**Background**

Physiotherapy and wellness practices want to give warmth treatment to a client's back without a therapist holding the tool throughout. They need a robotic therapy cart: a wheeled cabinet with a touch screen and a six-axis arm that moves a heated, studded head with red light over a client on a couch. The operator stands at a handle. Dealers deliver and service the cart.

**Goals**

- Reach at least 800 mm from shoulder to tool flange, carrying 5 kg there all day.
- Treat a strip 500 mm long from one parking place, at head speeds up to 500 mm/s.
- Keep every surface that touches skin at or below 43 °C.
- Let staff remove the head by hand for cleaning.
- Stop arm and heat with one button, even with a single fault. Hold still when power fails, and let a carer lift the head off the client with less than 150 N.
- Give dealers access to all electronics with hand tools, without dismantling the arm.

**Constraints**

- 120 carts a year.
- Parks in a 600 mm wide bay, whichever way the castors point.
- About 100 kg, so that one person can roll it.
- With castors braked, stands a 10° slope and a 120 N sideways push at the handle in every arm pose.
- 230 V mains, about 300 W in use; indoors; electrical safety to IEC 60601-1.
- Tool interface ISO 9409-1-50-4-M6. The 15.6 inch touch screen has a VESA 75 mount.
- The maker builds medical equipment from sheet metal and machined parts. It keeps no moulds or press tools, and two fitters do all assembly.

# The design

**Upright in a 600 mm bay**

The bay sets the track, and the track sets almost everything else. A 75 mm castor with 24 mm of trail and a brake pedal sweeps 74.9 mm from its stem, at the pedal's corner. With stems 400 mm apart the cart is 550 mm wide at worst. That leaves 25 mm a side to steer it into the bay, so I go no wider. When the castors trail inward, the tipping line is only 200 - 24 = 176 mm from the middle.

Weight low down can do only part of the rest. Five steel plates of 100 x 280 x 20 mm weigh 22 kg. I set them 55 mm right of the middle, because the arm stands 70 mm left of it. Against tipping left they give 22 x 9.81 x 0.231 = 50 N m. The price is mass: my sum for the cart is about 115 kg.

The base is an 8 mm plate with a bent flat-bar skirt and four turned castor bosses welded under it. Each castor is rated at 60 kg, 240 in all; with the arm stretched to one side, two of them carry most of about 120 kg, load included. The share of the one under the arm has to be worked out, and a stronger castor fitted if it passes 60.

**Where the arm stands**

A column standing upright on a flat roof is simplest. Leaning it 35° toward the couch moves the shoulder 245 x sin 35° = 141 mm closer to the client, so the rear roof slopes and the column stands square to it. The shoulder ends up 1,254 mm above the floor. The upper arm runs 103 mm beside the column's axis, which brings it back near the cart's middle.

Could the sheet cabinet carry the arm? The foot sees about 200 N m: 165 from the shoulder at its peak, plus the weight acting on the leaning column. A 300 mm wide strip of 1.5 mm sheet has a section modulus of 112 mm³; with half the moment going to each side of the foot, it would see about 900 MPa. So a welded frame of 30 x 30 x 2 tube carries a 12 mm mounting plate on two gussets, and the hood is only a cover. The foot passes through a 154 mm hole in the roof, with foam round it. The screen also stands on the frame, by a bridge under the front slope.

Posts are sawn and drilled. Plates and skins are laser-cut, and the skins and shelves folded, which needs no special tools at 120 a year. The hood goes over the frame with 2 mm of play, taken up by shims.

**Links and wrist**

Upper arm and forearm are 410 mm each, and the flange lies 92 mm beyond the wrist: 912 mm in all. For the fourth axis I compared a third crosswise barrel at the wrist with a roll axis half way along the forearm. The roll drive sits 206 mm nearer the elbow, which saves 2 N m at the shoulder for every kilogram, so the wrist is roll, pitch, roll.

The curved links are sand-cast in A356 with 4 to 4.5 mm walls. Patterns suit this volume, and milling these hollow shapes from solid would waste most of the block. Casting asks for draft, machining stock on the seats, and openings through which the cores are held and cleared. The model has the openings; draft and stock still have to be added. The upper arm is two identical castings joined by a 90 x 5 mm tube, so one pattern serves both ends.

**Two drives for six joints**

With 5 kg at full reach the payload alone asks 5 x 9.81 x 0.912 = 45 N m. With the links and the load's overhang I estimate 118 N m at the shoulder; treating should ask 66 at most. A frameless motor of 1.25 N m through a strain wave set gives 1.25 x 121 x 0.73 = 110 N m lasting, and 165 peak. That covers treating all day, but full stretch with 5 kg only for minutes.

At the forearm's roll axis, 5 kg at the head's tip, up to 0.29 m out, asks 14 N m, and the wrist housing's own weight adds about 2. The small drive gives 24. Using the large drive everywhere would put its 105 mm flange into a 92 mm wrist. Two sizes, three of each per arm, are enough.

With the head 0.3 m from a joint's axis, the speed asked is 0.5 / 0.3 rad/s, or 95°/s. A large drive should still turn at about 115°/s at full motor torque, so the high ratio leaves enough speed there, though little to spare.

One crossed roller bearing carries each output. The worst is at the base, where 200 N m of tilt over a 74.2 mm pitch circle loads it with 2 x 200 / 0.0742 = 5.4 kN, against a 24.3 kN rating. Eight M4 screws at 4.5 kN fix the drive to its link. With friction of 0.15 at 49 mm radius they pass 265 N m. The spring brakes hold 1.3 x 121 = 157 N m at the large joints and 50 at the small ones.

Each drive is a closed cartridge that a fitter builds and checks on the bench. Housings, shafts and flanges are turned; motors, gear sets, bearings, brakes and encoders are bought.

**Wires, hoses and stopping**

Power and bus run from board to board through hollow shafts. The head's leads and the camera's cable need more room, so they run outside in hoses; only at the last joint does the camera's cable pass through the shaft. The hoses leave the roof as one trunk, with a slack loop behind the screen. The controller must keep elbow and wrist from winding them up together.

The stop button has two channels, each dropping its own contactor. The contactors are in series in the 48 V line, the brake feed and the head's supply, so one welded contact cannot keep the arm or the heat live. The brake feed is a separate core that no motor or capacitor can hold up. A small battery and a held button open the shoulder and elbow brakes without mains.

Enclosed medical supplies give 48 V at 600 W and 24 V at 150 W. Base, frame, hood and both panels are bonded to earth.

**A warm head that comes off**

Eight aluminium studs conduct heat from a 2 mm spreader with a 10 W foil heater. The body round them is turned polycarbonate, which insulates. Control holds the studs at 37 to 39 °C. A separate limiter, which tests itself at each start, switches off heater and lamps at 41; a trip at 43 would leave nothing for the sensor's tolerance and the heat still on its way to the studs. A thermal cut-out opens at 45. A threaded ring releases the head by hand; a pin aligns it before the thread catches, so the spring contacts meet their pads. A force sensor above the head measures contact.

**Building and servicing**

Frame, shelves and wiring come first, then the hood, screen, front panel and handle. The arm grows outward from its foot, each cartridge screwed into the foot or its casting and the wires threaded as it goes. The rear panel closes last, on eight screws. Behind it are the terminals, the fuses and the first drive's board. Caps uncover four more boards. The fourth drive's 64 mm board cannot pass the elbow's 62 mm opening, so the forearm must come off first. Taking out a whole shelf means removing arm, screen and hood.

**Against the brief**

The model below still lacks the side feet, lighter ballast and elbow hatch called for here, and the castings' draft and machining stock. Without all of these it can't be released.

- Reach: met, 912 mm against 800.
- 5 kg all day: to be tested. At the 800 mm asked I estimate 118 x 800 / 912 = 104 N m, just under the lasting 110; at full stretch the 118 N m can be held only for minutes.
- Strip: met; the controller allows 300 mm either side of the middle, 600 against 500. With 800 mm of reach, such a strip can lie up to √(800² - 300²) = 742 mm from the shoulder, measured straight to its middle.
- Speed: to be tested; close to a joint's axis there is little in hand.
- 43 °C: to be tested. The cut-out opens above the limit and stops only the heater, so it only backs up a failed limiter; bimetal strays by about 5 K either way, and one set to open by 43 °C could open at 33, too cool to treat. The limiter's trip at 41 °C leaves 2 K for tolerance and overshoot. The tests must show that this keeps everything that touches skin, the window included, at or below 43 °C, and that studs at 37 to 39 °C are warm enough to treat.
- Head off by hand: met; the threaded ring needs no tool.
- Stop with a single fault: to be tested; the circuit has two channels for it.
- Holding without power: met; with 5 kg the brakes hold 157 N m against 118 at the shoulder, and 50 against about 16 at the forearm's roll.
- Lifting the head off: to be tested; I estimate 120 N.
- Dealer access: missed for the fourth drive's board. The elbow needs a hatch that lets this board out, and its effect on the casting's strength has to be worked out. The units on the shelves can be unscrewed in place with the front and rear panels off. The tightest spot is under the lowest shelf, at 260 mm, where the ballast ends at 228: the 32 mm between them take the short arm of a hex key, about 20 mm.
- Bay: to be checked; 550 mm without the side feet, which have to fold within that width.
- Mass: missed, about 115 kg. With the side feet, ballast must come out until about 100 kg is left, feet included. Without all 22 kg of it the cart weighs 93 kg, so the feet may weigh 7 kg at most; how the cart then stands with them folded, and lengthwise with the arm stretched over the couch, has to be worked out.
- Slope and push: while treating with 5 kg on the flange I estimate 12° and 142 N m, which is 149 N at the 955 mm handle; to be tested, as is the braked castors' grip on the slope. Stretched fully sideways with 5 kg it is missed, at about 6.5° and 87 N. The controller keeps treatment out of that zone and slows the base to 60°/s there. In a wide stroke, 120 N at the elbow or 135 N at the screen's top could also tip it, and a "no pushing" sign doesn't prevent that. The base needs fold-out feet on both sides, without which the arm can't leave its parked pose; their reach has to be worked out for all these cases, and they take up floor beside the cart.
- 300 W in use and IEC 60601-1: to be tested.
- Tool and screen interfaces: met; the flange has four M6 threads on a 50 mm circle, a 31.5 mm recess and a 6 mm pin, and the screen plate has holes 75 x 75 mm apart.
- Volume and tooling: met for the sheet and turned parts, which need no moulds or press tools. The seven castings a cart, 840 a year, have to come from a foundry that keeps the patterns, and the PA12 parts have to be printed.
- Two fitters: to be tested; it depends on the assembly time.

design.py (build123d, millimetres) builds the pieces and their assembly, and ends with product, the parts list, where each made piece names the folder of its shop programs. Its other words: bodies: what moves as one, the first standing still; joins: how the copies of a body hold; joints: a tree, each at 0 in the pose drawn; couples: gears, screws, belts and cables; rolls: how it runs on the floor; cables: drawn only; order: each copy with the way it comes from, and how far; show: about six seconds of the product at work; along: threaded on before the wire is fixed; yearly: how many are made in a year; spec: the ratings, loads, sizes and flows of such a product; drives: what moves each axis; tools: tool points with their payload; unit: two parts of one bought reducer or screw; tolerances: datums, sizes and fits that matter, by piece. Part 1 of 4:

FILE: design.py
"""Robotic warmth therapy cart: a wheeled cabinet with a touch screen, a six-axis arm and a heated, studded head."""

import functools
import math
from types import SimpleNamespace

from build123d import *


def sin(degrees):
    return math.sin(math.radians(degrees))


def cos(degrees):
    return math.cos(math.radians(degrees))


def tan(degrees):
    return math.tan(math.radians(degrees))


def around(pcd, count, start=0):
    return [(pcd / 2 * cos(start + k * 360 / count), pcd / 2 * sin(start + k * 360 / count)) for k in range(count)]


def corners(dx, dy, at=(0, 0)):
    return [(at[0] + i * dx / 2, at[1] + k * dy / 2) for i in (-1, 1) for k in (-1, 1)]


# ---------------------------------------------------------------- threads and fits
PITCH = {3: 0.5, 4: 0.7, 5: 0.8, 6: 1, 8: 1.25, 12: 1.75}
TAP_DRILL = {3: 2.5, 4: 3.3, 5: 4.2, 6: 5, 8: 6.8, 12: 10.2}
CLEAR = {3: 3.4, 4: 4.5, 5: 5.5, 6: 6.6, 8: 9}
COUNTERBORE = {3: 6.4, 4: 8, 6: 11}
SINK = 2.24  # ISO 10642 head, in thread diameters
SUNK = 0.4  # a countersunk head lies this far under a round skin
SLIP, GLUE, TIGHT, PRESS = 0.04, 0.05, 0.005, 0.02  # on the diameter: spigots, bonded seats, the middle of a k5 bearing journal, dowels
LEAD = 0.5  # lead-in chamfer

# ---------------------------------------------------------------- base
BASE_W, BASE_L, BASE_T, BASE_EDGE = 500, 705, 8, 3
NOTCH_W, NOTCH_Y = 280, 218
LOBE_R, TOE_R, NOTCH_R = 60, 40, 35
SKIRT_H, SKIRT_T, SKIRT_GAP = 20, 3, 0.6
CASTOR_H, CASTOR_D, CASTOR_W, CASTOR_TRAIL, CASTOR_STEM = 100, 75, 25, 24, 15
CASTORS = corners(400, 610)
CASTOR_TURN = (90, -90, 90, -90)
BOSS_D = 44
BASE_Z = CASTOR_H + SKIRT_H + BASE_T
BALLAST, BALLAST_PLATES, BALLAST_AT = (100, 280, 20), 5, (55, -30)  # the stack lies opposite the arm
BALLAST_HOLES = [(0, -90), (0, 90)]

# ---------------------------------------------------------------- cabinet skins
CAB_W, CAB_D, SKIN, BEND_R = 340, 370, 1.5, 1.5
RIDGE_Z, RIDGE_FRONT, RIDGE_REAR = 1105, -45, 2
FRONT_SLOPE, REAR_SLOPE, EAVE_R, EAVE_DROP = 27, 35, 20, 25
HOOD_Y = CAB_D / 2 - SKIN
RETURN_W, RELIEF = 28, 2  # the side skins' return flanges
FRONT_SCREW_X, FRONT_SCREW_Z = 159, (235, 460, 555, 685, 910, 980)
REAR_SCREW_Z = (180, 420, 660, 900)
PANEL_Z = BASE_Z + 1
GASKET_T, GASKET_W, ROOF_GAP = 3, 9, 1.7  # foam between the roof's ends and the panels
FRONT_VENT = SimpleNamespace(z=350, d=4, pitch=(10, 9), count=(7, 18))
SIDE_VENT = SimpleNamespace(y=0, z=390, d=2.5, pitch=(20, 20), count=(13, 14))
STOP_AT, STOP_HOLE = (-50, 968), 22.3  # IEC 60947-5-1 panel hole
BUTTONS, BUTTON_D, BUTTON_DEEP = {"release button": (60, 880), "reset button": (-60, 880)}, 19, 30  # on the right side
BUTTON_NUT = (-2, -5)  # its faces, as the button is sold
FAN_Z, FAN_S, FAN_T, FAN_PITCH, FAN_BORE, FAN_HUB = (390, 620), 120, 25, 105, 115.6, 42
GUARD_SLOT, GUARD_PITCH = 5, 9
INLET_AT, INLET_CUT = (90, 190), (27.5, 47.5)  # IEC 60320 C14 snap-in module
INLET_PINS = [(-7, -15.5), (7, -15.5), (0, -11.5)]
BUSH_X, BUSH_THREAD, TRUNK_D, HOSE_D = -82, 25, 21, 17

# ---------------------------------------------------------------- frame and shelves
TUBE, TUBE_WALL, TUBE_R = 30, 2, 4
PANEL_NUT = SimpleNamespace(m=4, hole=6, head=0.5, deep=10, threaded=4.5, neck=4.7)  # blind rivet nuts with reduced heads
SHELF_NUT = SimpleNamespace(m=5, hole=7, head=0.6, deep=11.9, threaded=5.5, neck=5.6)
POST_X, POST_Y = 152, HOOD_Y - SKIN - PANEL_NUT.head - TUBE / 2
SHIM_T, SHIM_W = 2, 16  # the hood goes over the frame with this much play, behind and above; shims of 1 to 3 take it up
REAR_POST_Y = POST_Y - SHIM_T
SOLE_W, SOLE_T = 60, 6
SOLE_X = POST_X + TUBE / 2 - SOLE_W / 2
SOLE_HOLES = [(-15, y) for y in (-125, -45, 45, 125)]
POST_Z, FRONT_POST_TOP, REAR_POST_TOP = BASE_Z + SOLE_T, 1000, 945
SIDE_RAIL, SIDE_RAIL_Y, CROSS_RAIL = POST_Y + REAR_POST_Y - TUBE, TUBE / 2 - POST_Y, 2 * POST_X - TUBE
SHELF_Z, SHELF_W, SHELF_D, SHELF_LIP = (260, 500, 720), 328, 260, 14
SHELF_SCREW_Y, RAIL_TOPS = 90, [z - SHELF_NUT.head for z in SHELF_Z]
CROSS_RAILS = [[(TUBE / 2 - HOOD_Y, z) for z in (485, 955)], [(REAR_POST_Y, z) for z in (485, 930)]]  # y and z, in front and behind
MOUNT_W, MOUNT_L, MOUNT_T, GUSSET_T, GUSSET_X = 300, 164, 12, 6, 144
MOUNT_WINDOW, MOUNT_WINDOW_X = (110, 104, 20), 70  # saves weight high up, beside the arm

# ---------------------------------------------------------------- handle and screen
HANDLE_D, HANDLE_WALL, HANDLE_SPAN, HANDLE_OUT, HANDLE_R, HANDLE_Z = 28, 2, 212, 240, 50, CROSS_RAILS[0][1][1]
ROSE_D, ROSE_T = 34, 3
PLUG_L, SLEEVE_D, SLEEVE_L = 20, 17, 31
SCREEN_W, SCREEN_H, SCREEN_T, SCREEN_HUMP, SCREEN_LEAN = 365, 250, 14, 26, 36
SCREEN_AT = (0, -290, 1153)
DISPLAY = (344, 194)  # 15.6 inch
VESA, VESA_PLATE, PLATE_T = 75, 95, 4  # VESA MIS-D 75
STALK_D, STALK_WALL, STALK_PLATE, STALK_SCREWS, STALK_WAY = 35, 2, (84, 64), (64, 44), 22
STALK_PLATE_T, BRIDGE = 6, (300, 64, 5)  # the frame's bridge carries the stalk through the roof

# ---------------------------------------------------------------- electrics on the shelves
SUPPLY_48 = SimpleNamespace(size=(225, 124, 41), holes=(150, 50), m=4, deep=5, ends=9, at=(-25, -60))
SUPPLY_24 = SimpleNamespace(size=(159, 97, 30), holes=(117, 77), m=3, deep=5, ends=7, at=(-50, 68))
FILTER = SimpleNamespace(size=(50, 46, 30), at=(92, 90), shelf=0)
CONTROLLER = SimpleNamespace(size=(180, 120, 48), at=(0, -60), shelf=1)
COMPUTER = SimpleNamespace(size=(150, 105, 50), at=(0, -68), shelf=2)
HEAD_DRIVER = SimpleNamespace(size=(140, 70, 45), at=(0, 55), shelf=2)
EAR = 12
EARTH_AT, BOND_AT, BOND_L = (120, 30), (120, -20), 10  # the mains earth's stud; the stud from which the covers are bonded; their own studs
RAIL_AT, RAIL_L, RAIL_SCREWS = (0, 75), 285, 230  # EN 60715 top hat, 35 x 7.5
CHOPPER, RELAY, CONTACTOR, LIMITER, TERMINALS, BATTERY = (35, 80, 90), (22.5, 90, 110), (45, 78, 86), (18, 80, 65), (63, 50, 44), (45, 80, 90)
CHOPPER_X, RELAY_X, CONTACTORS_X, LIMITER_X, TERMINALS_X, BATTERY_X = -121, -91, (-56, -10), 23, 64, 118.5
RISER_Y, LOOM_Z = 141, 130  # the wires' way behind the shelves, and over each

# ---------------------------------------------------------------- arm
ARM_X, ARM_DOWN = -70, 90  # axis 1: across the roof, and down its rear slope
COLUMN_H, UPPER_ARM, FOREARM, COLLAR_AT, WRIST_OFFSET = 245, 410, 410, 204, 108
POSE = (-12, 31, 82, 72, -45)  # joints 1 to 5, from the stretched arm
RANGES = (180, 90, 160, 100, 180, 360)
GAP, WALL = 1, 4.5  # between links; cast wall
SEAM = 51  # from a large link's axis to its joint face
# Sections of the large links: x and z of the inner side, x and z of the outer side, half the width
KNUCKLE_ROWS = [(60, -58, 60, 58, 58), (52, -58, 24, 58, 58), (49, -58, -10, 58, 58), (47, -59, -35, 51, 59), (46, -61, -53, 29, 59), (45, -64, -59, -1, 58), (44, -68, -57, -32, 55)]
COLUMN_ROWS = [(44, -82, -50, -70, 50), (44, -115, -43, -115, 45), (44, -160, -42, -160, 43), (43, -200, -43, -200, 43), (43, -248, -43, -248, 43)]
HOUSING_ROWS = [(44, -78, -52, -64, 52), (45, -96, -48, -94, 48), (45, -126, -45, -126, 45), (45, -140, -45, -140, 45)]
ELBOW_ROWS = [(43, -82, -48, -70, 48), (40, -110, -40, -110, 40), (38, -150, -38, -150, 38), (38, -208, -38, -208, 38)]
SOCKET_D, SOCKET_WALL, WEB_HOLE, SEAT_L = 106.5, 4.5, 16, 15
PLUG_CAP_D, PLUG_POSTS, DOME_CAP_D, CAP_WALL, CAP_GAP = 62, [(0, -14.5), (0, 14.5)], 84, 2.5, 0.4
VENT_X, VENT_ANGLES, VENT_L, VENT_W = -31, (90, 135), 12, 4
ARM_TUBE_D, ARM_TUBE_WALL, NECK_L = 90, 5, 130
SPIGOT_D, SPIGOT_PLAY, SPIGOT_BORE, SPIGOT_L, TUBE_SCREWS = 82, 0.1, 68, 22, 8
FOREARM_D, COLLAR_D, COLLAR_L, COLLAR_BACK = 74, 90, 23, 10
SMALL_SOCKET_D, COUPLING_D, COUPLING_POCKET, COUPLING_BORE = 79, 64, 36, 15
FOREARM_COUPLING = SimpleNamespace(top=39, screws_at=33, angles=(30, 90, 150, 210, 270, 330))
WRIST_COUPLING = SimpleNamespace(top=30, screws_at=25.5, angles=(-30, 0, 30, 150, 180, 210))
KNUCKLE_D, KNUCKLE_HALF, KNUCKLE_CAP = 88, 42, 23
WRIST_D, WRIST_FRONT, WRIST_BACK, WRIST_CAP = 92, 58, 46, 22
SMALL_WALL, SMALL_SEAT_L, LIP = 4, 12, 3
GLAND_Z, TROUGH_W, TROUGH_FLARE, EARS_D = 12, 45, 8, 86  # the trough across the wrist's cap, and the two ears that it leaves
GLAND_THREAD, CAP_LEAD_X = 20, 19
LEAD_HOLE_Z, LEAD_HOLE_D = -145, 8
CLIP_EYE, CLIP_OUT, CLIP_W, COLLAR_ANGLES = 22, 16, 12, (165, 70)
FOOT_D, FOOT_T, FOOT_PCD, FOOT_POT, FOOT_DOWEL = 150, 12, 132, 114, 6
BRIM_D, BRIM_T, COLUMN_SPIGOT_D, COLUMN_SPIGOT_L, COLUMN_D, COLUMN_SCREWS = 114, 10, 74, 26, 86, 8
FLANGE_D, FLANGE_PCD, FLANGE_RECESS, FLANGE_PIN = 63, 50, 31.5, 6  # ISO 9409-1-50-4-M6
FLANGE_SKIRT_D, FLANGE_SKIRT_L, FLANGE_FACE = 88, 23, 34

# ---------------------------------------------------------------- joint drives
# z runs toward the output; z = 0 is the face by which a drive seats in its link. Bearings and seals: bore, outside, width.
BOARD_D, BOARD_T, BOARD_HOLE, BOARD_NOTCH = 64, 1.6, 9, (8, 6)
STANDOFFS, STANDOFF_LOW, STANDOFF_HIGH, CABLE_PLATE_T = around(57, 3, 60), 10, 12, 1.5
BOARD_SHIM = (3, 6, 0.5)  # DIN 988, picked from 0.1 to 1 so that the reader stands 0.5 from its rings
# Every pin and wire that is soldered through the board comes out beyond the motor encoder ring's rim.
PLUG_H, MOTOR_PLUG, BRAKE_PLUG, GH_PLUG_H = 3.5, (-3, 25), (6.6, 21), 7.3  # the motor's terminals; the brake's JST GH plug
OUTER_LANDS, INNER_LANDS, ARCH, ARCH_R = (20.5, -2), (0, -20.5), 8, 7.5  # the bus's two tails are soldered through the board, and arch over it
POWER_PITCH, POWER_HOLE = 5.4, 1.75  # the lands of a tail's two AWG 16 cores
BUS_PLUG = (14, 5.4, 21)  # a mated pair
RING_SCREWS, HUB_HOLES, SPLINE_SCREWS = 8, 8, 12
KEY, KEY_L = 2, 8  # DIN 6885 A; a small one, for the hollow shafts' thin walls
BRAKE_HUB_WALL = 3
LEAD_BUSH = (4.3, 5.5, 6.5)
NIP, RING_PILOT = 0.3, 2  # the clamp rings stay this clear of housing and hub, so that they always bear on the roller bearing
CUP_PILOT, SHIELD_PILOT = 2.5, 2.5
KEEPER_L, KEEPER_TAP = 10, 6.5  # two M3 screws in each clamp ring keep the drive closed outside its link; these are the inner ring's
CLOCK_PIN, CLOCK_HOLE, CLOCK_DEEP = 3, 3.2, 4


def drive(**sizes):
    """A drive's sizes, with the levels of its stack."""
    s = SimpleNamespace(**sizes)
    s.roller_z = s.flange_l - s.roller[2]
    s.ring_z = s.flange_l + s.ring_t
    s.ring_top = s.ring_z + s.m
    s.ring_tap = s.ring_screw - s.ring_z + s.m / 2
    s.rim_z = s.flange_l - RING_PILOT - NIP
    s.link_z = s.ring_top + 1  # the driven link's face
    s.inner_top = s.link_z + 2
    s.hub_top = s.flange_l - 2.6
    s.web_top = s.inner_top + s.web
    s.spline_top = s.roller_z - 0.5 - s.disc
    s.cup_z = s.spline_top - s.cup_l
    s.wall_z = s.cup_z - s.mid_wall
    s.stack_top = s.wall_z - 1 - s.coil
    s.stack_z = s.stack_top - s.stack
    s.end_z = s.stack_z - s.coil - 1 - SHIELD_PILOT
    s.shield_z = s.end_z - s.shield
    s.brake_z = s.shield_z - s.brake_l
    s.tail_z = s.brake_z - 4
    s.standoff_z = s.brake_z - BOARD_SHIM[2]
    s.board_z = s.standoff_z - STANDOFF_LOW
    s.code_z = s.board_z + 2.5
    s.parts_z = s.board_z - BOARD_T
    s.arch_z = s.parts_z - ARCH
    s.plate_z = s.parts_z - STANDOFF_HIGH
    s.back_z = s.plate_z - CABLE_PLATE_T
    s.front_z = s.spline_top + 2.5
    s.cam_z = s.spline_top - s.spline_w + 0.5
    s.land = (s.stack_top + 4, s.cam_z - 2)  # the shaft seal's
    s.keys = [Pos(d / 2 - s.key_seat, 0, z) * Rot(0, 90, 0) for d, z in ((s.front[0], s.spline_top + 1.5 - s.spline_w / 2), (s.rear[0] - 1, s.brake_z + s.brake_l / 2))]  # wave generator, brake
    s.lead_r = (s.stator + s.air_gap) / 4
    s.ring_holes = around(s.ring_pcd, RING_SCREWS, 22.5)
    s.outer_keepers, s.inner_keepers = around(s.ring_pcd, 2), around(s.roller[0] - 7, 2, 112.5)
    s.keeper_z = s.hub_top + KEEPER_L / 2
    s.clock_hole = around(s.ring_pcd, 1, 45)
    s.dowel_hole, *s.hub_holes = around(s.hub_pcd, HUB_HOLES)
    s.spline_holes = around(s.spline_pcd, SPLINE_SCREWS)
    s.cup_holes = around(s.cup_pcd, s.cup_screws)
    s.cup_pins = around(s.cup_pcd, s.cup_screws // 2, 180 / s.cup_screws)
    s.brake_holes = around(s.body_d - 7, 3)
    return s


# With the flexspline held and the circular spline as output, a set of 120 or 100 to 1 gives 121 or 101.
# Large: the motor's 1.25 N m x 121 x 0.73 is 110 N m, under the 140 that the set bears as a lasting mean; the board limits the peak.
# The steel outer clamp ring's eight screws are tightened to 3 N m, 4.5 kN each (small: 1.1 N m, 2.2 kN): the seat then passes 265 N m (95) by friction.
BIG = drive(name="Large", ratio=121, rated=110, peak=165, key_seat=1.2, wire=1.8, dowel=28, m=4, hub_m=5, flange_d=105, flange_l=45, pilot_d=91, body_d=84, ring_pcd=98, ring_t=7, hub_pcd=48, web=6, disc=8,
            roller=(60, 90, 13), roller_pitch=74.2, seal=(70, 80, 5), shaft_seal=(19, 24, 3), front=(17, 26, 5), rear=(25, 37, 7), tail=(12, 18, 4),
            spline_d=85, spline_w=10, spline_pcd=75, spline_pilot=68, teeth_d=63.5, cup_screws=8, cup_l=30, cup_boss=42, cup_t=5, cup_pcd=32, mid_wall=8.5,
            stator=70, stack=18, coil=5, rim=2, air_gap=51, rotor_bore=40, shield=4.5, brake_l=14, ring_screw=60, keeper=16, hub_screw=30, hub_tap=9, spline_screw=16, cup_screw=14, brake_screw=20)
SMALL = drive(name="Small", ratio=101, rated=24, peak=54, key_seat=0.7, wire=1.4, dowel=22, m=3, hub_m=4, flange_d=78, flange_l=12.5, pilot_d=66, body_d=64, ring_pcd=72, ring_t=3.5, hub_pcd=24, web=4, disc=6,
              roller=(40, 65, 10), roller_pitch=52, seal=(48, 56, 4), shaft_seal=(13, 17, 3), front=(12, 18, 4), rear=(17, 26, 5), tail=(8, 12, 3.5),
              spline_d=60, spline_w=6.5, spline_pcd=54, spline_pilot=48, teeth_d=43.2, cup_screws=6, cup_l=24, cup_boss=31, cup_t=4, cup_pcd=23, mid_wall=6.5,
              stator=50, stack=14, coil=4, rim=1.6, air_gap=35, rotor_bore=26, shield=3.5, brake_l=12, ring_screw=22, keeper=12, hub_screw=22, hub_tap=8, spline_screw=12, cup_screw=12, brake_screw=16)

# ---------------------------------------------------------------- tool; the head's z runs up from the top of its white ring
NECK_BEND, NECK_IN, NECK_OUT, NECK_FOOT_D = 38, 32, 12, 68
NECK_BORE, NECK_SEAT, NECK_PILOT, NECK_FLUTE, NECK_LEAD_Z = 14, 9, 3, 14, 22
COVER_D, COVER_H, COVER_T, INLET_R, INLET_ANGLE = 100, 23, 3, 43, 20
ELBOW_D, ELBOW_H, ELBOW_Z, ELBOW_MOUTH = 15, 24, 13, 20
ELBOW_FLOOR, ELBOW_WAY, ELBOW_FOOT, ELBOW_SCREWS = 5, 6, 3, [(-3.5, -14.5), (-3.5, 14.5)]
CAMERA, CAMERA_R, POD_ANGLE, POD_R, POD_W = (11, 25, 9), 66, -90, (35.5, 74.5), 38  # its view, 40 by 60 degrees, passes the head
SENSOR_D, SENSOR_H = 70, 22
SENSOR_HOLES, SENSOR_TAPS = around(52, 4), around(36, 4, 45)
SENSOR_Z = -COVER_T - SENSOR_H
LOCK_D, LOCK_TOP, LOCK_BOTTOM = 79, -29, -44
LOCK_THREAD, BODY_THREAD, FINE, STEM_D, STEM_RIM, STEM_PILOT, MATE_Z = 70, 78, 1.5, 60, 66, 50, -36
CONTACT_D, HEAD_PIN_AT = 24, (19, 0)  # the pin clocks the head before the lock ring's thread can catch, so that the contacts meet their pads
CONTACT_KEY, CONTACT_KEY_AT = 4, [(-9, 0), (-12.5, 0)]  # a lug clocks each contact block in its seat, opposite the pin
BODY_TOP, BODY_STEP, FACE_Z = -55, -80, -102
BAND_END, RELIEF_IN, RELIEF_OUT = -66, 0.4, 2.4  # thread reliefs, on the diameter
LOCK_RELIEF, BAND_RELIEFS, BODY_RELIEF = (-32, -36), ((-59, BODY_TOP), (-47, -43)), (-67, -71)
BODY_D = (90, 84, 80, 74)
BODY_BORE, FACE_T, WINDOW_D = 68, 4, 24
STUD_D, STUD_L, STUDS = 6, 16, around(54, 8, 22.5)
STUD_SHANK, STUD_PLAIN, STUD_NECK, STUD_CORD, STUD_GLAND = 10, 5.5, 5, 1, (6.6, 1.4)
SPREADER_T, LAMP_BOARD_D, LAMP_GAP = 2, 62, 10
CUT_OUT, CUT_OUT_AT, THERMISTOR, THERMISTORS_AT = (5, 10, 3), (-26, 0), (3, 5, 2), [(26, -3), (26, 3)]
HEATER_AT, LAMP_PLUG, LAMP_SOCKET_R = (0, -20), (0, 16), 22  # their leads
FLOOR_Z = FACE_Z + FACE_T
LAMP_Z = FLOOR_Z + SPREADER_T + LAMP_GAP + BOARD_T


# ================================================================ shared features
UP = (Align.CENTER, Align.CENTER, Align.MIN)
DOWN = (Align.CENTER, Align.CENTER, Align.MAX)
FLIP = Rot(180, 0, 0)


def profile(*points, on=Plane.XZ):
    """Half section of a round piece from (diameter, z) corners; a third number chamfers that corner or, if negative, rounds it."""
    with BuildSketch(on) as half:
        Polygon(*[(p[0] / 2, p[1]) for p in points], align=None)
        for d, z, size in (p for p in points if len(p) == 3):
            corner = half.vertices().sort_by_distance((d / 2, z, 0))[0]
            chamfer(corner, size) if size > 0 else fillet(corner, -size)
    return half.sketch


def on_top(z, points):
    return [Pos(x, y, z) for x, y in points]


def underneath(z, points):
    return [Pos(x, y, z) * FLIP for x, y in points]


def radial(d, z, angles):
    return [Rot(0, 0, a) * Pos(d / 2, 0, z) * Rot(0, 90, 0) for a in angles]


def spread(count):
    return [(k + 0.5) * 360 / count for k in range(count)]


def drill(places, d, depth):
    with Locations(*places):
        Cylinder(d / 2, depth, align=DOWN, mode=Mode.SUBTRACT)


def seat_bore(place, d, depth):
    """A hole with a lead-in at its mouth."""
    drill([place], d, depth)
    with Locations(place * Pos(0, 0, LEAD)):
        Cone(d / 2 - LEAD, d / 2 + 2 * LEAD, 3 * LEAD, align=DOWN, mode=Mode.SUBTRACT)


def tap(places, m, depth):
    """Blind threads, drilled three pitches deeper."""
    drill(places, m, depth)
    drill(places, TAP_DRILL[m], depth + 3 * PITCH[m])


def countersink(places, m, depth):
    top = SINK * m + 2 * SUNK
    drill(places, CLEAR[m], depth)
    with Locations(*[p * Pos(0, 0, 1) for p in places]):
        Cone(m / 2, top / 2 + 1, (top - m) / 2 + 1, align=DOWN, mode=Mode.SUBTRACT)


def rod(d, z0, z1, at=Location()):
    return Solid.make_cylinder(d / 2, abs(z1 - z0), Plane(at * Pos(0, 0, min(z0, z1))))


def hexagon(flats, z):
    with BuildSketch(Plane.XY.offset(z)) as six:
        RegularPolygon(flats / 2, 6, major_radius=False)
    return six.sketch


def even(rows, count=30):
    """Rows at even steps on smooth curves through the given ones."""
    steps = [0.3 * math.dist(a[:2], b[:2]) + 0.7 * math.dist(a[2:4], b[2:4]) for a, b in zip(rows, rows[1:])]
    rates = [[(v - u) / h for u, v in zip(a, b)] for a, b, h in zip(rows, rows[1:], steps)]
    slopes = [rates[0], *([(p + q) / 2 if p * q > 0 else 0 for p, q in zip(a, b)] for a, b in zip(rates, rates[1:])), rates[-1]]
    out = []
    for i in range(count):
        s, k = i * sum(steps) / (count - 1), 0
        while k < len(steps) - 1 and s > steps[k]:
            s, k = s - steps[k], k + 1
        t, h = s / steps[k], steps[k]
        out.append([(1 + 2 * t) * (1 - t) ** 2 * a + t * (1 - t) ** 2 * h * p + t * t * (3 - 2 * t) * b + t * t * (t - 1) * h * q for a, b, p, q in zip(rows[k], rows[k + 1], slopes[k], slopes[k + 1])])
    return out


def flow(rows, wall=0.0):
    """A smooth solid through elliptic sections that fan round a corner, symmetric about the XZ plane; with wall, the room inside it."""
    step, sections = math.pi / 12, []
    for x0, z0, x1, z1, half in rows:
        inner, middle = Vector(x0, 0, z0), Vector((x0 + x1) / 2, 0, (z0 + z1) / 2)
        u = (inner - middle).normalized() * ((inner - middle).length - wall)
        sides = [Vector(0, side * (half - wall), 0) for side in (1, -1)]
        sections.append([Edge.make_spline([middle + u * math.cos(k * step) + v * math.sin(k * step) for k in range(13)], [v * step, v * -step], parameters=list(range(13)), scale=False) for v in sides])
    halves = [Shell.make_loft([Wire([s[side]]) for s in sections]).face() for side in (0, 1)]
    return Solid(Shell([*halves, Face(Wire(sections[0])), Face(Wire(sections[-1]))]))


# ================================================================ base
def base_outline(inset=0):
    x, y, n, m = BASE_W / 2 - inset, BASE_L / 2 - inset, NOTCH_W / 2 + inset, NOTCH_Y - inset
    with BuildSketch() as plan:
        RectangleRounded(2 * x, 2 * y, LOBE_R - inset)
        with Locations((0, y), (0, -y)):
            Rectangle(2 * n, 2 * (y - m), mode=Mode.SUBTRACT)
        for level, r in ((y, TOE_R - inset), (m, NOTCH_R + inset)):
            fillet([v for v in plan.vertices() if math.dist((abs(v.X), abs(v.Y)), (n, level)) < 0.1], r)
    return plan.sketch


FRAME_BOLTS = [(side * (SOLE_X + x), y) for side in (-1, 1) for x, y in SOLE_HOLES]
BALLAST_BOLTS = [(BALLAST_AT[0] + x, BALLAST_AT[1] + y) for x, y in BALLAST_HOLES]


def make_base_plate():
    with BuildPart() as plate:
        extrude(base_outline(), BASE_T)
        chamfer(plate.edges().group_by(Axis.Z)[-1], BASE_EDGE)
        drill(on_top(BASE_T, FRAME_BOLTS + BALLAST_BOLTS), 8, BASE_T)
    return plate.part


def make_base_skirt():
    with BuildPart() as skirt:
        extrude(base_outline() - base_outline(SKIRT_T), SKIRT_H)
        split(bisect_by=Plane.YZ.offset(SKIRT_GAP / 2))
    return skirt.part


def make_castor_boss():
    with BuildPart() as boss:
        revolve(profile((12, 0), (BOSS_D, 0, 1), (BOSS_D, SKIRT_H, 1), (12, SKIRT_H)), Axis.Z)
    return boss.part


def make_ballast_plate():
    with BuildPart() as plate:
        with BuildSketch():
            RectangleRounded(*BALLAST[:2], 10)
        extrude(amount=BALLAST[2])
        drill(on_top(BALLAST[2], BALLAST_HOLES), CLEAR[8], BALLAST[2])
    return plate.part


# ================================================================ frame
def square_tube(length):
    with BuildPart() as tube:
        with BuildSketch():
            RectangleRounded(TUBE, TUBE, TUBE_R)
            RectangleRounded(TUBE - 2 * TUBE_WALL, TUBE - 2 * TUBE_WALL, TUBE_R - TUBE_WALL, mode=Mode.SUBTRACT)
        extrude(amount=length)
    return tube.part


def on_tube(x, heights):
    return [Pos(x, -TUBE / 2, z) * Rot(90, 0, 0) for z in heights]


def front_post_holes(side):
    return on_tube(side * (FRONT_SCREW_X - POST_X), [z - POST_Z for z in FRONT_SCREW_Z])


REAR_POST_HOLES = on_tube(0, [z - POST_Z for z in REAR_SCREW_Z])
SIDE_RAIL_HOLES = on_tube(0, [side * SHELF_SCREW_Y - SIDE_RAIL_Y for side in (-1, 1)])
CROSS_RAIL_HOLES = on_tube(0, [(CROSS_RAIL + side * HANDLE_SPAN) / 2 for side in (-1, 1)])
SLEEVE_HOLES = [Rot(0, 0, 180) * place for place in CROSS_RAIL_HOLES]


def make_right_post():
    with BuildPart() as post:
        add(square_tube(FRONT_POST_TOP - POST_Z))
        drill(front_post_holes(1), PANEL_NUT.hole, 2 * TUBE_WALL)
    return post.part


def make_left_post():
    with BuildPart() as post:
        add(make_right_post())
        mirror(about=Plane.YZ, mode=Mode.REPLACE)
    return post.part


def make_rear_post():
    with BuildPart() as post:
        add(square_tube(REAR_POST_TOP - POST_Z))
        drill(REAR_POST_HOLES, PANEL_NUT.hole, 2 * TUBE_WALL)
    return post.part


def make_side_rail():
    with BuildPart() as rail:
        add(square_tube(SIDE_RAIL))
        drill(SIDE_RAIL_HOLES, SHELF_NUT.hole, 2 * TUBE_WALL)
    return rail.part


def make_cross_rail():
    with BuildPart() as rail:
        add(square_tube(CROSS_RAIL))
        drill(CROSS_RAIL_HOLES, CLEAR[8], 2 * TUBE_WALL)
        drill(SLEEVE_HOLES, SLEEVE_D, 2 * TUBE_WALL)
    return rail.part


def make_sole_plate():
    with BuildPart() as plate:
        with BuildSketch():
            RectangleRounded(SOLE_W, 2 * POST_Y + TUBE, TUBE_R)
        extrude(amount=SOLE_T)
        drill(on_top(SOLE_T, SOLE_HOLES), 10, SOLE_T)
    return plate.part


REAR_ROOF = Pos(0, RIDGE_REAR, RIDGE_Z) * Rot(-REAR_SLOPE, 0, 0)
FRONT_ROOF = Pos(0, RIDGE_FRONT, RIDGE_Z) * Rot(0, 0, 180) * Rot(-FRONT_SLOPE, 0, 0)
MOUNT = REAR_ROOF * Pos(0, ARM_DOWN, -FOOT_T - MOUNT_T)
FOOT_BOLTS, FOOT_DOWELS = around(FOOT_PCD, 4, 45), around(FOOT_PCD, 2, 90)


def make_gusset():
    high, low = ((MOUNT * Pos(0, side * MOUNT_L / 2, 0)).position for side in (-1, 1))
    with BuildPart() as gusset:
        with BuildSketch():
            Polygon((high.Y - 10, 0), (low.Y + 12, 0), (low.Y, low.Z - REAR_POST_TOP), (high.Y, high.Z - REAR_POST_TOP), align=None)
        extrude(amount=GUSSET_T)
    return gusset.part


def make_mounting_plate():
    with BuildPart() as plate:
        with BuildSketch():
            RectangleRounded(MOUNT_W, MOUNT_L, 3)
            with Locations((MOUNT_WINDOW_X, 0)):
                RectangleRounded(*MOUNT_WINDOW, mode=Mode.SUBTRACT)
        extrude(amount=MOUNT_T)
        with Locations((ARM_X, 0, MOUNT_T)):
            drill([Pos()], FOOT_POT + 2, MOUNT_T)
            drill(on_top(0, FOOT_BOLTS), 8, MOUNT_T)
            drill(on_top(0, FOOT_DOWELS), FOOT_DOWEL - PRESS, MOUNT_T)
    return plate.part


def ears(unit, at=(0, 0)):
    return [(at[0] + side * (unit.size[0] + EAR) / 2, at[1]) for side in (-1, 1)]


SHELF_SCREWS = corners(2 * POST_X, 2 * SHELF_SCREW_Y)
RAIL_HOLES = [(RAIL_AT[0] + side * RAIL_SCREWS / 2, RAIL_AT[1]) for side in (-1, 1)]
# One hole pattern serves all three shelves.
SHELF_HOLES = [(SHELF_SCREWS, 6.5), ([EARTH_AT, BOND_AT], CLEAR[5]), (RAIL_HOLES, CLEAR[4]), *[(corners(*s.holes, s.at), CLEAR[s.m]) for s in (SUPPLY_48, SUPPLY_24)],
               *[(ears(u, u.at), CLEAR[4]) for u in (FILTER, CONTROLLER, COMPUTER, HEAD_DRIVER)]]


def channel(width, height, on):
    """Section of a sheet with both edges bent up."""
    with BuildSketch(on) as section:
        RectangleRounded(width, 2 * height, BEND_R + SKIN, align=(Align.CENTER, Align.MIN))
        offset(amount=-SKIN, mode=Mode.SUBTRACT)
        Rectangle(width, 2 * height, mode=Mode.INTERSECT)
    return section.sketch


def make_shelf():
    with BuildPart() as shelf:
        extrude(channel(SHELF_D, SHELF_LIP, Plane.YZ), SHELF_W / 2, both=True)
        for points, d in SHELF_HOLES:
            drill(on_top(SKIN, points), d, SKIN)
    return shelf.part


# ================================================================ skins
def roof_z(y, depth=0):
    """Height of the roof, or of a surface so far under it."""
    return min(RIDGE_Z - depth, RIDGE_Z - (RIDGE_FRONT - y) * tan(FRONT_SLOPE) - depth / cos(FRONT_SLOPE), RIDGE_Z - (y - RIDGE_REAR) * tan(REAR_SLOPE) - depth / cos(REAR_SLOPE))


def grid(at, pitch, count, stagger=0):
    return [(at[0] + (i - (count[0] - 1) / 2 + stagger * (k % 2 - 0.5)) * pitch[0], at[1] + (k - (count[1] - 1) / 2) * pitch[1]) for k in range(count[1]) for i in range(count[0])]


GABLE = [(y, roof_z(y, EAVE_DROP)) for y in (HOOD_Y, RIDGE_REAR - EAVE_DROP * tan(REAR_SLOPE / 2), RIDGE_FRONT + EAVE_DROP * tan(FRONT_SLOPE / 2), -HOOD_Y)]
SIDE_HOLES = grid((SIDE_VENT.y, SIDE_VENT.z), SIDE_VENT.pitch, SIDE_VENT.count, 0.5)
RETURNS = [(-1, FRONT_POST_TOP - 5, FRONT_SCREW_X, FRONT_SCREW_Z), (1, REAR_POST_TOP - 10, POST_X, REAR_SCREW_Z)]  # side, top, screws
RETURN_HOLE, RELIEF_DEEP = 5.5, 5


def side_skin():
    """A gabled side with two return flanges: x runs rearward, y up, z into the cabinet."""
    with BuildPart() as skin:
        with BuildSketch():
            Polygon((-HOOD_Y, BASE_Z), (HOOD_Y, BASE_Z), *GABLE, align=None)
            for side, top, _, _ in RETURNS:
                with Locations((side * HOOD_Y, 0)):
                    Rectangle(2 * RELIEF_DEEP, 2 * (top + RELIEF), mode=Mode.SUBTRACT)
        extrude(amount=SKIN)
        for side, top, x, heights in RETURNS:
            with BuildSketch(Plane.XZ.offset(-top)):
                add(channel(2 * HOOD_Y, RETURN_W, Plane.XY))
                with Locations((side * HOOD_Y, 0)):
                    Rectangle(2 * RELIEF_DEEP, 2 * RETURN_W, mode=Mode.INTERSECT)
            extrude(amount=top - BASE_Z)
            drill([Pos(side * HOOD_Y, z, CAB_W / 2 - x) * Rot(0, side * 90, 0) for z in heights], RETURN_HOLE, SKIN)
    return skin.part


def make_left_skin():
    with BuildPart() as skin:
        add(side_skin())
        drill(on_top(SKIN, SIDE_HOLES), SIDE_VENT.d, SKIN)
        drill(on_top(SKIN, [STOP_AT]), STOP_HOLE, SKIN)
    return skin.part


def make_right_skin():
    with BuildPart() as skin:
        add(side_skin())
        drill(on_top(SKIN, BUTTONS.values()), BUTTON_D + 0.2, SKIN)
        mirror(about=Plane.XY, mode=Mode.REPLACE)
    return skin.part


# Roof sheets: length along the top, and the mitre at each end
FRONT_SHEET = ((HOOD_Y - ROOF_GAP + RIDGE_FRONT) / cos(FRONT_SLOPE) - SKIN * tan(FRONT_SLOPE), FRONT_SLOPE / 2, -FRONT_SLOPE)
RIDGE_SHEET = (RIDGE_REAR - RIDGE_FRONT, FRONT_SLOPE / 2, REAR_SLOPE / 2)
REAR_SHEET = ((HOOD_Y - ROOF_GAP - RIDGE_REAR) / cos(REAR_SLOPE) - SKIN * tan(REAR_SLOPE), REAR_SLOPE / 2, -REAR_SLOPE)
SCREEN = Pos(SCREEN_AT) * Rot(90 - SCREEN_LEAN, 0, 0)
STALK = SCREEN * Pos(0, 0, -SCREEN_HUMP - PLATE_T) * FLIP
STALK_MITRE = 90 - SCREEN_LEAN - FRONT_SLOPE
STALK_L = ((FRONT_ROOF.inverse() * STALK).position.Z - STALK_PLATE_T) / cos(STALK_MITRE)
STALK_DOWN = (FRONT_ROOF.inverse() * STALK * Pos(0, 0, STALK_L)).position.Y
STALK_FOOT = FRONT_ROOF * Pos(0, STALK_DOWN, 0)
BRIDGE_AT = STALK_FOOT * Pos(0, 0, -SKIN - SHIM_T - BRIDGE[2])
FRONT_ROOF_HOLES = [(corners(*STALK_SCREWS, (0, STALK_DOWN)), 7), ([(0, STALK_DOWN)], STALK_WAY)]
RIDGE_HOLES = [([(BUSH_X, RIDGE_SHEET[0] / 2)], BUSH_THREAD + 0.5)]
REAR_ROOF_HOLES = [([(ARM_X, ARM_DOWN)], FOOT_D + 4)]


def roof_sheet(length, first, last):
    """A sheet with both eaves rolled down, mitred on its inner face so that the outside opens for the weld: y runs along the slope."""
    x = CAB_W / 2 - SKIN
    with BuildLine(Plane.XZ.offset(EAVE_DROP)) as inside:
        FilletPolyline((-x, -EAVE_DROP), (-x, -SKIN), (x, -SKIN), (x, -EAVE_DROP), radius=EAVE_R - SKIN)
    faces = [Face.extrude(edge, (0, length + 2 * EAVE_DROP, 0)) for edge in inside.edges()]
    for end in (Plane((0, 0, 0), z_dir=(0, cos(first), sin(first))), Plane((0, length, 0), z_dir=(0, -cos(last), sin(last)))):
        faces = [face.split(end) for face in faces]
    with BuildPart() as sheet:
        for face in faces:
            outward = face.normal_at().dot(face.center() - Vector(0, face.center().Y, -2 * EAVE_DROP)) > 0
            add(Solid.thicken(face, SKIN if outward else -SKIN))
    return sheet.part


def make_front_roof():
    with BuildPart() as roof:
        add(roof_sheet(*FRONT_SHEET))
        for points, d in FRONT_ROOF_HOLES:
            drill(on_top(0, points), d, SKIN)
    return roof.part


def make_ridge():
    with BuildPart() as roof:
        add(roof_sheet(*RIDGE_SHEET))
        for points, d in RIDGE_HOLES:
            drill(on_top(0, points), d, SKIN)
    return roof.part


def make_rear_roof():
    with BuildPart() as roof:
        add(roof_sheet(*REAR_SHEET))
        for points, d in REAR_ROOF_HOLES:
            drill(on_top(0, points), d, SKIN)
    return roof.part


def panel_outline(top):
    with BuildSketch() as outline:
        with Locations((0, PANEL_Z)):
            Rectangle(CAB_W, top - PANEL_Z, align=(Align.CENTER, Align.MIN))
        fillet(outline.vertices().group_by(Axis.Y)[-1], EAVE_R + 2)
    return outline.sketch


FRONT_SCREWS = [(side * FRONT_SCREW_X, z) for side in (-1, 1) for z in FRONT_SCREW_Z]
REAR_SCREWS = [(side * POST_X, z) for side in (-1, 1) for z in REAR_SCREW_Z]
HANDLE_BOLTS = [(side * HANDLE_SPAN / 2, HANDLE_Z) for side in (-1, 1)]
FAN_SCREWS = [p for z in FAN_Z for p in corners(FAN_PITCH, FAN_PITCH, (0, z))]
PANEL_HOLE = 5
FRONT_TOP, REAR_TOP = (math.ceil(roof_z(side * (HOOD_Y - GASKET_T))) + 1 for side in (-1, 1))


def make_front_panel():
    with BuildPart() as panel:
        extrude(panel_outline(FRONT_TOP), SKIN)
        drill(on_top(SKIN, FRONT_SCREWS), PANEL_HOLE, SKIN)
        drill(on_top(SKIN, HANDLE_BOLTS), 10, SKIN)
        drill(on_top(SKIN, grid((0, FRONT_VENT.z), FRONT_VENT.pitch, FRONT_VENT.count)), FRONT_VENT.d, SKIN)
    return panel.part


def make_rear_panel():
    with BuildPart() as panel:
        extrude(panel_outline(REAR_TOP), SKIN)
        drill(on_top(SKIN, REAR_SCREWS), PANEL_HOLE, SKIN)
        drill(on_top(SKIN, FAN_SCREWS), CLEAR[4], SKIN)
        with BuildSketch():
            for x in range(-5 * GUARD_PITCH, 6 * GUARD_PITCH, GUARD_PITCH):
                with Locations(*[(x, z) for z in FAN_Z]):
                    SlotOverall(round(math.sqrt(FAN_BORE**2 - 4 * x * x)) - 4, GUARD_SLOT, rotation=90)
            with Locations(INLET_AT):
                RectangleRounded(*INLET_CUT, 1)
        extrude(amount=SKIN, mode=Mode.SUBTRACT)
    return panel.part


def make_panel_gasket():
    """Stuck along a panel's top; the roof's end presses a third into it"""
    with BuildPart() as gasket:
        with BuildSketch():
            RectangleRounded(CAB_W, 4 * EAVE_DROP, EAVE_R + 2, align=(Align.CENTER, Align.MAX))
            offset(amount=-GASKET_W, mode=Mode.SUBTRACT)
            Rectangle(CAB_W, 2 * EAVE_DROP / cos(FRONT_SLOPE), mode=Mode.INTERSECT)
        extrude(amount=GASKET_T)
    return gasket.part


def make_hood_shim():
    with BuildPart() as shim:
        with BuildSketch():
            SlotCenterPoint((0, (REAR_SCREW_Z[0] + REAR_SCREW_Z[-1]) / 2), (0, REAR_SCREW_Z[-1]), SHIM_W)
        extrude(amount=SHIM_T)
        drill(on_top(SHIM_T, [(0, z) for z in REAR_SCREW_Z]), PANEL_HOLE, SHIM_T)
    return shim.part


def make_bridge_shim():
    with BuildPart() as shim:
        with BuildSketch():
            RectangleRounded(*STALK_PLATE, 10)
        extrude(amount=SHIM_T)
        Hole(STALK_WAY / 2)
        drill(on_top(SHIM_T, corners(*STALK_SCREWS)), 7, SHIM_T)
    return shim.part


# ================================================================ handle and screen stalk
def make_handle():
    x = HANDLE_SPAN / 2
    with BuildPart() as handle:
        with BuildLine():
            FilletPolyline((-x, -ROSE_T), (-x, -HANDLE_OUT), (x, -HANDLE_OUT), (x, -ROSE_T), radius=HANDLE_R)
        with BuildSketch(Plane((-x, -ROSE_T, 0), z_dir=(0, -1, 0))):
            Circle(HANDLE_D / 2)
            Circle(HANDLE_D / 2 - HANDLE_WALL, mode=Mode.SUBTRACT)
        sweep()
    return handle.part


def make_handle_plug():
    """The tube is welded to its rosette."""
    d = HANDLE_D - 2 * HANDLE_WALL - 0.1
    with BuildPart() as plug:
        revolve(profile((8, 0), (ROSE_D, 0, 0.3), (ROSE_D, ROSE_T, 2), (d, ROSE_T), (d, PLUG_L, 1), (8, PLUG_L)), Axis.Z)
    return plug.part


def make_handle_sleeve():
    """Leads a handle bolt's pull into both walls of the rail"""
    with BuildPart() as sleeve:
        revolve(profile((CLEAR[8], 0), (SLEEVE_D - 0.4, 0, LEAD), (SLEEVE_D - 0.4, SLEEVE_L, 0.3), (CLEAR[8], SLEEVE_L)), Axis.Z)
    return sleeve.part


def make_screen_stalk():
    with BuildPart() as stalk:
        Cylinder(STALK_D / 2, STALK_L + STALK_D, align=UP)
        Hole(STALK_D / 2 - STALK_WALL)
        split(bisect_by=Plane((0, 0, STALK_L), z_dir=(0, sin(STALK_MITRE), cos(STALK_MITRE))), keep=Keep.BOTTOM)
    return stalk.part


def make_screen_plate():
    with BuildPart() as plate:
        with BuildSketch():
            RectangleRounded(VESA_PLATE, VESA_PLATE, 10)
        extrude(amount=PLATE_T)
        Hole(STALK_WAY / 2)
        drill(on_top(PLATE_T, corners(VESA, VESA)), CLEAR[4], PLATE_T)
    return plate.part


def make_stalk_plate():
    with BuildPart() as plate:
        with BuildSketch():
            RectangleRounded(*STALK_PLATE, 10)
        extrude(amount=STALK_PLATE_T)
        Hole(STALK_WAY / 2)
        drill(on_top(STALK_PLATE_T, corners(*STALK_SCREWS)), 5, STALK_PLATE_T)
    return plate.part


def make_screen_gusset():
    high, low = ((BRIDGE_AT * Pos(0, side * BRIDGE[1] / 2, 0)).position - Vector(0, 0, REAR_POST_TOP) for side in (-1, 1))
    front = SIDE_RAIL_Y + 6
    with BuildPart() as gusset:
        with BuildSketch():
            Polygon((front, 0), (front + 48, 0), (high.Y, high.Z), (low.Y, low.Z), (low.Y, low.Z - 6), (front, low.Z - 10), align=None)
        extrude(amount=GUSSET_T)
    return gusset.part


def make_screen_bridge():
    with BuildPart() as plate:
        with BuildSketch():
            RectangleRounded(*BRIDGE[:2], 3)
        extrude(amount=BRIDGE[2])
        Hole(STALK_WAY / 2)
        drill(on_top(BRIDGE[2], corners(*STALK_SCREWS)), CLEAR[5], BRIDGE[2])
    return plate.part


# ================================================================ links
# Where each drive's own frame lies in the links that it joins
ALONG_X = Rot(0, 90, 0)
BIG_SEAT = Pos(SEAM, 0, 0) * ALONG_X
BIG_SOCKET = Pos(SEAM + GAP, 0, 0) * Rot(0, -90, 0)
FOOT_SEAT = Pos(0, 0, -BIG.ring_top)
ELBOW_SEAT = Pos(0, 0, -COLLAR_AT) * Rot(0, 180, 0)
FOREARM_SOCKET = Pos(0, 0, COLLAR_AT - FOREARM)
KNUCKLE_SEAT = Pos(KNUCKLE_HALF, 0, 0) * ALONG_X
WRIST_SOCKET = Pos(KNUCKLE_HALF - WRIST_OFFSET, 0, 0) * ALONG_X * Rot(0, 0, 90)
WRIST_SEAT = Pos(0, 0, WRIST_FRONT) * Rot(0, 0, 135)
COLUMN_END = GAP + BRIM_T - COLUMN_H
COLUMN_HOLES = radial(COLUMN_D, COLUMN_END + 17, spread(COLUMN_SCREWS))
VENTS = [Rot(a, 0, 0) * Pos(VENT_X, 0, 0) for a in VENT_ANGLES]
FAR = 200


@functools.cache
def column_skin(wall=0.0):
    return flow(even(KNUCKLE_ROWS + COLUMN_ROWS), wall)


@functools.cache
def housing_skin(wall=0.0):
    return flow(even(KNUCKLE_ROWS + HOUSING_ROWS), wall)


@functools.cache
def elbow_skin(wall=0.0):
    return flow(even(KNUCKLE_ROWS + ELBOW_ROWS), wall)


def socket_cup():
    """The metal round a large drive's output end: its skirt and the web that the output is screwed to."""
    with BuildPart() as cup:
        d = SOCKET_D + 2 * SOCKET_WALL
        revolve(profile((0, -20), (d, -20), (d, BIG.web_top + 2, -4), (0, BIG.web_top + 2), on=Plane(BIG_SOCKET * Rot(0, 0, 20) * Rot(90, 0, 0))), Axis.X)
    return cup.part


def cut_clock_hole(s):
    drill(on_top(0, s.clock_hole), CLOCK_HOLE, CLOCK_DEEP + 1)


def cut_socket():
    """The machining round a large drive's output end."""
    with Locations(BIG_SOCKET):
        drill([Pos(0, 0, GAP)], FAR, 20)
        seat_bore(Pos(0, 0, GAP) * FLIP, SOCKET_D, BIG.link_z - GAP)
        seat_bore(Pos(0, 0, BIG.link_z) * FLIP, BIG.seal[0], BIG.inner_top - BIG.link_z)
        drill(underneath(BIG.web_top, [(0, 0)]), PLUG_CAP_D, FAR)
        drill(on_top(BIG.web_top, [(0, 0)]), WEB_HOLE, BIG.web)
        drill(on_top(BIG.web_top, BIG.hub_holes), CLEAR[BIG.hub_m], BIG.web)
        drill(on_top(BIG.web_top, [BIG.dowel_hole]), BIG.hub_m + 0.1, BIG.web)
        drill(on_top(BIG.web_top, PLUG_POSTS), 3, BIG.web)


def vent_slots():
    with BuildSketch(*[Plane(v * Pos(0, 0, 25)) for v in VENTS]) as slots:
        SlotOverall(VENT_L, VENT_W)
    return slots.sketch

@functools.cache
def column_room():
    top = COLUMN_END + COLUMN_SPIGOT_L
    with BuildPart() as room:
        add(column_skin(WALL))
        add(socket_cup(), mode=Mode.SUBTRACT)
        revolve(profile((COLUMN_SPIGOT_D - 4, COLUMN_END - 20), (100, COLUMN_END - 20), (100, top + 30), (COLUMN_D, top + 30), (COLUMN_SPIGOT_D - 4, top + 2), on=Plane.YZ), Axis.Z, mode=Mode.SUBTRACT)
    return room.part


def make_column():
    with BuildPart() as column:
        add(column_skin())
        add(column_room(), mode=Mode.SUBTRACT)
        cut_socket()
        drill([Pos(0, 0, COLUMN_END)], FAR, 20)
        drill(underneath(COLUMN_END, [(0, 0)]), COLUMN_SPIGOT_D, COLUMN_SPIGOT_L + 1)
        countersink(COLUMN_HOLES, 5, 10)
        extrude(vent_slots(), 50, mode=Mode.SUBTRACT)
    return column.part


def make_plug_cap():
    """Closes the opening through which a large link is screwed to its drive."""
    posts = [BIG_SOCKET * Pos(x, y, BIG.web_top) for x, y in PLUG_POSTS]
    with BuildPart() as cap:
        add(column_skin() & rod(PLUG_CAP_D - 2 * CAP_GAP, BIG.web_top, FAR, BIG_SOCKET * Rot(0, 0, 20)))
        add(column_skin(CAP_WALL) - [rod(9, -1, FAR, p) for p in posts], mode=Mode.SUBTRACT)
        drill([p * FLIP for p in posts], CLEAR[3], FAR)
        drill([p * Pos(0, 0, 3) * FLIP for p in posts], COUNTERBORE[3], FAR)
    return cap.part


@functools.cache
def housing_room():
    end = -NECK_L - SPIGOT_L - 10
    with BuildPart() as room:
        add(housing_skin(WALL))
        revolve(profile((BIG.pilot_d - 4, 20), (114, 20), (114, -SEAT_L, -2), (BIG.pilot_d - 4, -SEAT_L), on=Plane(BIG_SEAT * Rot(0, 0, 20) * Rot(90, 0, 0))), Axis.X, mode=Mode.SUBTRACT)
        revolve(profile((0, end), (100, end), (100, 30 - NECK_L), (ARM_TUBE_D, 30 - NECK_L), (SPIGOT_BORE, 4 - NECK_L), (0, 4 - NECK_L), on=Plane.YZ), Axis.Z, mode=Mode.SUBTRACT)
        add(rod(SPIGOT_BORE, end, 4 - NECK_L, Rot(0, 0, 90)))
    return room.part


SPIGOT_HOLES = radial(SPIGOT_D, -NECK_L - SPIGOT_L / 2, spread(TUBE_SCREWS))


def make_arm_housing():
    """Holds the shoulder drive at one end of the upper arm, and the elbow drive at the other."""
    with BuildPart() as housing:
        add(housing_skin())
        drill([BIG_SEAT * FLIP, Pos(0, 0, -NECK_L)], FAR, 20)
        revolve(profile((0, -NECK_L - SPIGOT_L), (SPIGOT_D - SPIGOT_PLAY, -NECK_L - SPIGOT_L, LEAD), (SPIGOT_D - SPIGOT_PLAY, -NECK_L), (0, -NECK_L)), Axis.Z)
        add(housing_room(), mode=Mode.SUBTRACT)
        with Locations(BIG_SEAT):
            seat_bore(Pos(), BIG.pilot_d, SEAT_L + 1)
            drill([Pos(0, 0, -SEAM) * Rot(0, 0, 20)], DOME_CAP_D, FAR)
            tap(on_top(0, BIG.ring_holes), BIG.m, BIG.ring_tap)
            cut_clock_hole(BIG)
        drill(SPIGOT_HOLES, 4, 10)
    return housing.part


def make_dome_cap():
    """Covers a large drive's board."""
    posts = [BIG_SEAT * Pos(x, y, BIG.back_z) for x, y in STANDOFFS]
    with BuildPart() as cap:
        add(housing_skin() & rod(DOME_CAP_D - 2 * CAP_GAP, -FAR, -SEAM - 10, BIG_SEAT * Rot(0, 0, 20)))
        add(housing_skin(CAP_WALL) - [rod(9, -FAR, 0, p * Rot(0, 0, 20)) for p in posts], mode=Mode.SUBTRACT)
        drill(posts, CLEAR[3], FAR)
        drill([p * Pos(0, 0, -2) * Rot(0, 0, 20) for p in posts], COUNTERBORE[3], FAR)
    return cap.part


TUBE_L = UPPER_ARM - 2 * NECK_L
TUBE_HOLES = [h for z in (SPIGOT_L / 2, TUBE_L - SPIGOT_L / 2) for h in radial(ARM_TUBE_D, z, spread(TUBE_SCREWS))]
TUBE_CLIP = radial(ARM_TUBE_D, TUBE_L / 2, [90])[0]


def make_arm_tube():
    bore, deep = ARM_TUBE_D - 2 * ARM_TUBE_WALL, SPIGOT_L + 1
    with BuildPart() as tube:
        revolve(profile((SPIGOT_D, 0, 0.8), (ARM_TUBE_D, 0, LEAD), (ARM_TUBE_D, TUBE_L, LEAD), (SPIGOT_D, TUBE_L, 0.8), (SPIGOT_D, TUBE_L - deep), (bore, TUBE_L - deep), (bore, deep), (SPIGOT_D, deep)), Axis.Z)
        countersink(TUBE_HOLES, 4, 8)
        drill([TUBE_CLIP], 4, 8)
    return tube.part


@functools.cache
def elbow_body():
    z = -COLLAR_AT
    with BuildPart() as body:
        add(elbow_skin())
        drill([Pos(0, 0, z + 2)], FAR, 20)
        revolve(profile((0, z), (COLLAR_D, z), (COLLAR_D, z + COLLAR_BACK - 3, -3), (FOREARM_D - 4, z + COLLAR_BACK + 2), (0, z + COLLAR_BACK + 2), on=Plane.YZ), Axis.Z)
    return body.part


@functools.cache
def elbow_room():
    z = SMALL_SEAT_L - COLLAR_AT
    with BuildPart() as room:
        add(elbow_skin(SMALL_WALL))
        add(socket_cup(), mode=Mode.SUBTRACT)
        revolve(profile((SMALL.pilot_d - 3, z - 30), (80, z - 30), (80, z + 12), (SMALL.pilot_d - 3, z - 3), on=Plane.YZ), Axis.Z, mode=Mode.SUBTRACT)
    return room.part


def make_elbow():
    with BuildPart() as elbow:
        add(elbow_body())
        add(elbow_room(), mode=Mode.SUBTRACT)
        cut_socket()
        with Locations(ELBOW_SEAT):
            cut_small_seat()
        extrude(vent_slots(), 50, mode=Mode.SUBTRACT)
    return elbow.part


def cut_small_seat():
    seat_bore(Pos(), SMALL.pilot_d, SMALL_SEAT_L + 1)
    tap(on_top(0, SMALL.ring_holes), SMALL.m, SMALL.ring_tap)
    cut_clock_hole(SMALL)


def cut_small_socket(coupling, skin_d):
    seat_bore(Pos(0, 0, GAP) * FLIP, SMALL_SOCKET_D, SMALL.link_z - GAP)
    seat_bore(Pos(0, 0, SMALL.link_z) * FLIP, COUPLING_D, coupling.top - SMALL.link_z)
    countersink(radial(skin_d, coupling.screws_at, coupling.angles), 4, 14)


def crotch(part):
    """The curved edges where two barrels meet."""
    return part.edges().filter_by(GeomType.BSPLINE)


ACROSS = Plane(ALONG_X * Rot(0, 0, 180) * Rot(90, 0, 0))  # for sections that turn about x
COLLAR_CLIP, COLLAR_SCREW = (FOREARM_SOCKET * p for p in radial(COLLAR_D, 10, COLLAR_ANGLES))  # a screw closes the clip's second place
LEAD_HOLE = radial(FOREARM_D, LEAD_HOLE_Z, [0])[0]


@functools.cache
def forearm_body():
    z = COLLAR_AT + GAP - FOREARM
    with BuildPart() as body:
        revolve(profile((0, z), (COLLAR_D, z), (COLLAR_D, z + COLLAR_L - 2, -3), (FOREARM_D, z + COLLAR_L + 2, -3), (FOREARM_D, 0), (0, 0)), Axis.Z)
        revolve(profile((0, -KNUCKLE_HALF), (KNUCKLE_D, -KNUCKLE_HALF), (KNUCKLE_D, KNUCKLE_HALF), (0, KNUCKLE_HALF), on=ACROSS), Axis.X)
        fillet(crotch(body), 4)
    return body.part


@functools.cache
def forearm_room():
    z, bore, barrel, seat = COLLAR_AT - FOREARM, FOREARM_D - 2 * SMALL_WALL, KNUCKLE_D - 2 * SMALL_WALL, SMALL.pilot_d - 3
    top, x = z + FOREARM_COUPLING.top, KNUCKLE_HALF - SMALL_SEAT_L
    with BuildPart() as room:
        revolve(profile((0, z - 5), (SMALL_SOCKET_D - 3, z - 5), (SMALL_SOCKET_D - 3, z + SMALL.link_z - 2, -3), (COUPLING_D - 4, z + SMALL.link_z - 2), (COUPLING_D - 4, top + 3), (bore, top + 15), (bore, 0), (0, 0)), Axis.Z)
        revolve(profile((0, -KNUCKLE_HALF - 5), (barrel, -KNUCKLE_HALF - 5), (barrel, x, -2), (seat, x), (seat, KNUCKLE_HALF + 5), (0, KNUCKLE_HALF + 5), on=ACROSS), Axis.X)
        revolve(profile((seat, x), (barrel + 4, x, -2), (barrel + 4, KNUCKLE_HALF), (seat, KNUCKLE_HALF), on=ACROSS), Axis.X, mode=Mode.SUBTRACT)
    return room.part


def make_forearm():
    with BuildPart() as forearm:
        add(forearm_body())
        add(forearm_room(), mode=Mode.SUBTRACT)
        with Locations(FOREARM_SOCKET):
            cut_small_socket(FOREARM_COUPLING, FOREARM_D)
        with Locations(KNUCKLE_SEAT):
            cut_small_seat()
        drill([COLLAR_CLIP, COLLAR_SCREW], 4, 8)
        drill([LEAD_HOLE], LEAD_HOLE_D, 8)
    return forearm.part


def cap_posts(z, top):
    """Three posts from the cable plate up to a small cap's crown, with sunk screws."""
    places = on_top(z, [(x, -y) for x, y in STANDOFFS])
    with Locations(*places):
        Cylinder(4.5, top - 1.5 - z, align=UP)
    drill([p * FLIP for p in places], CLEAR[3], FAR)
    drill([p * Pos(0, 0, 2) * FLIP for p in places], COUNTERBORE[3], FAR)
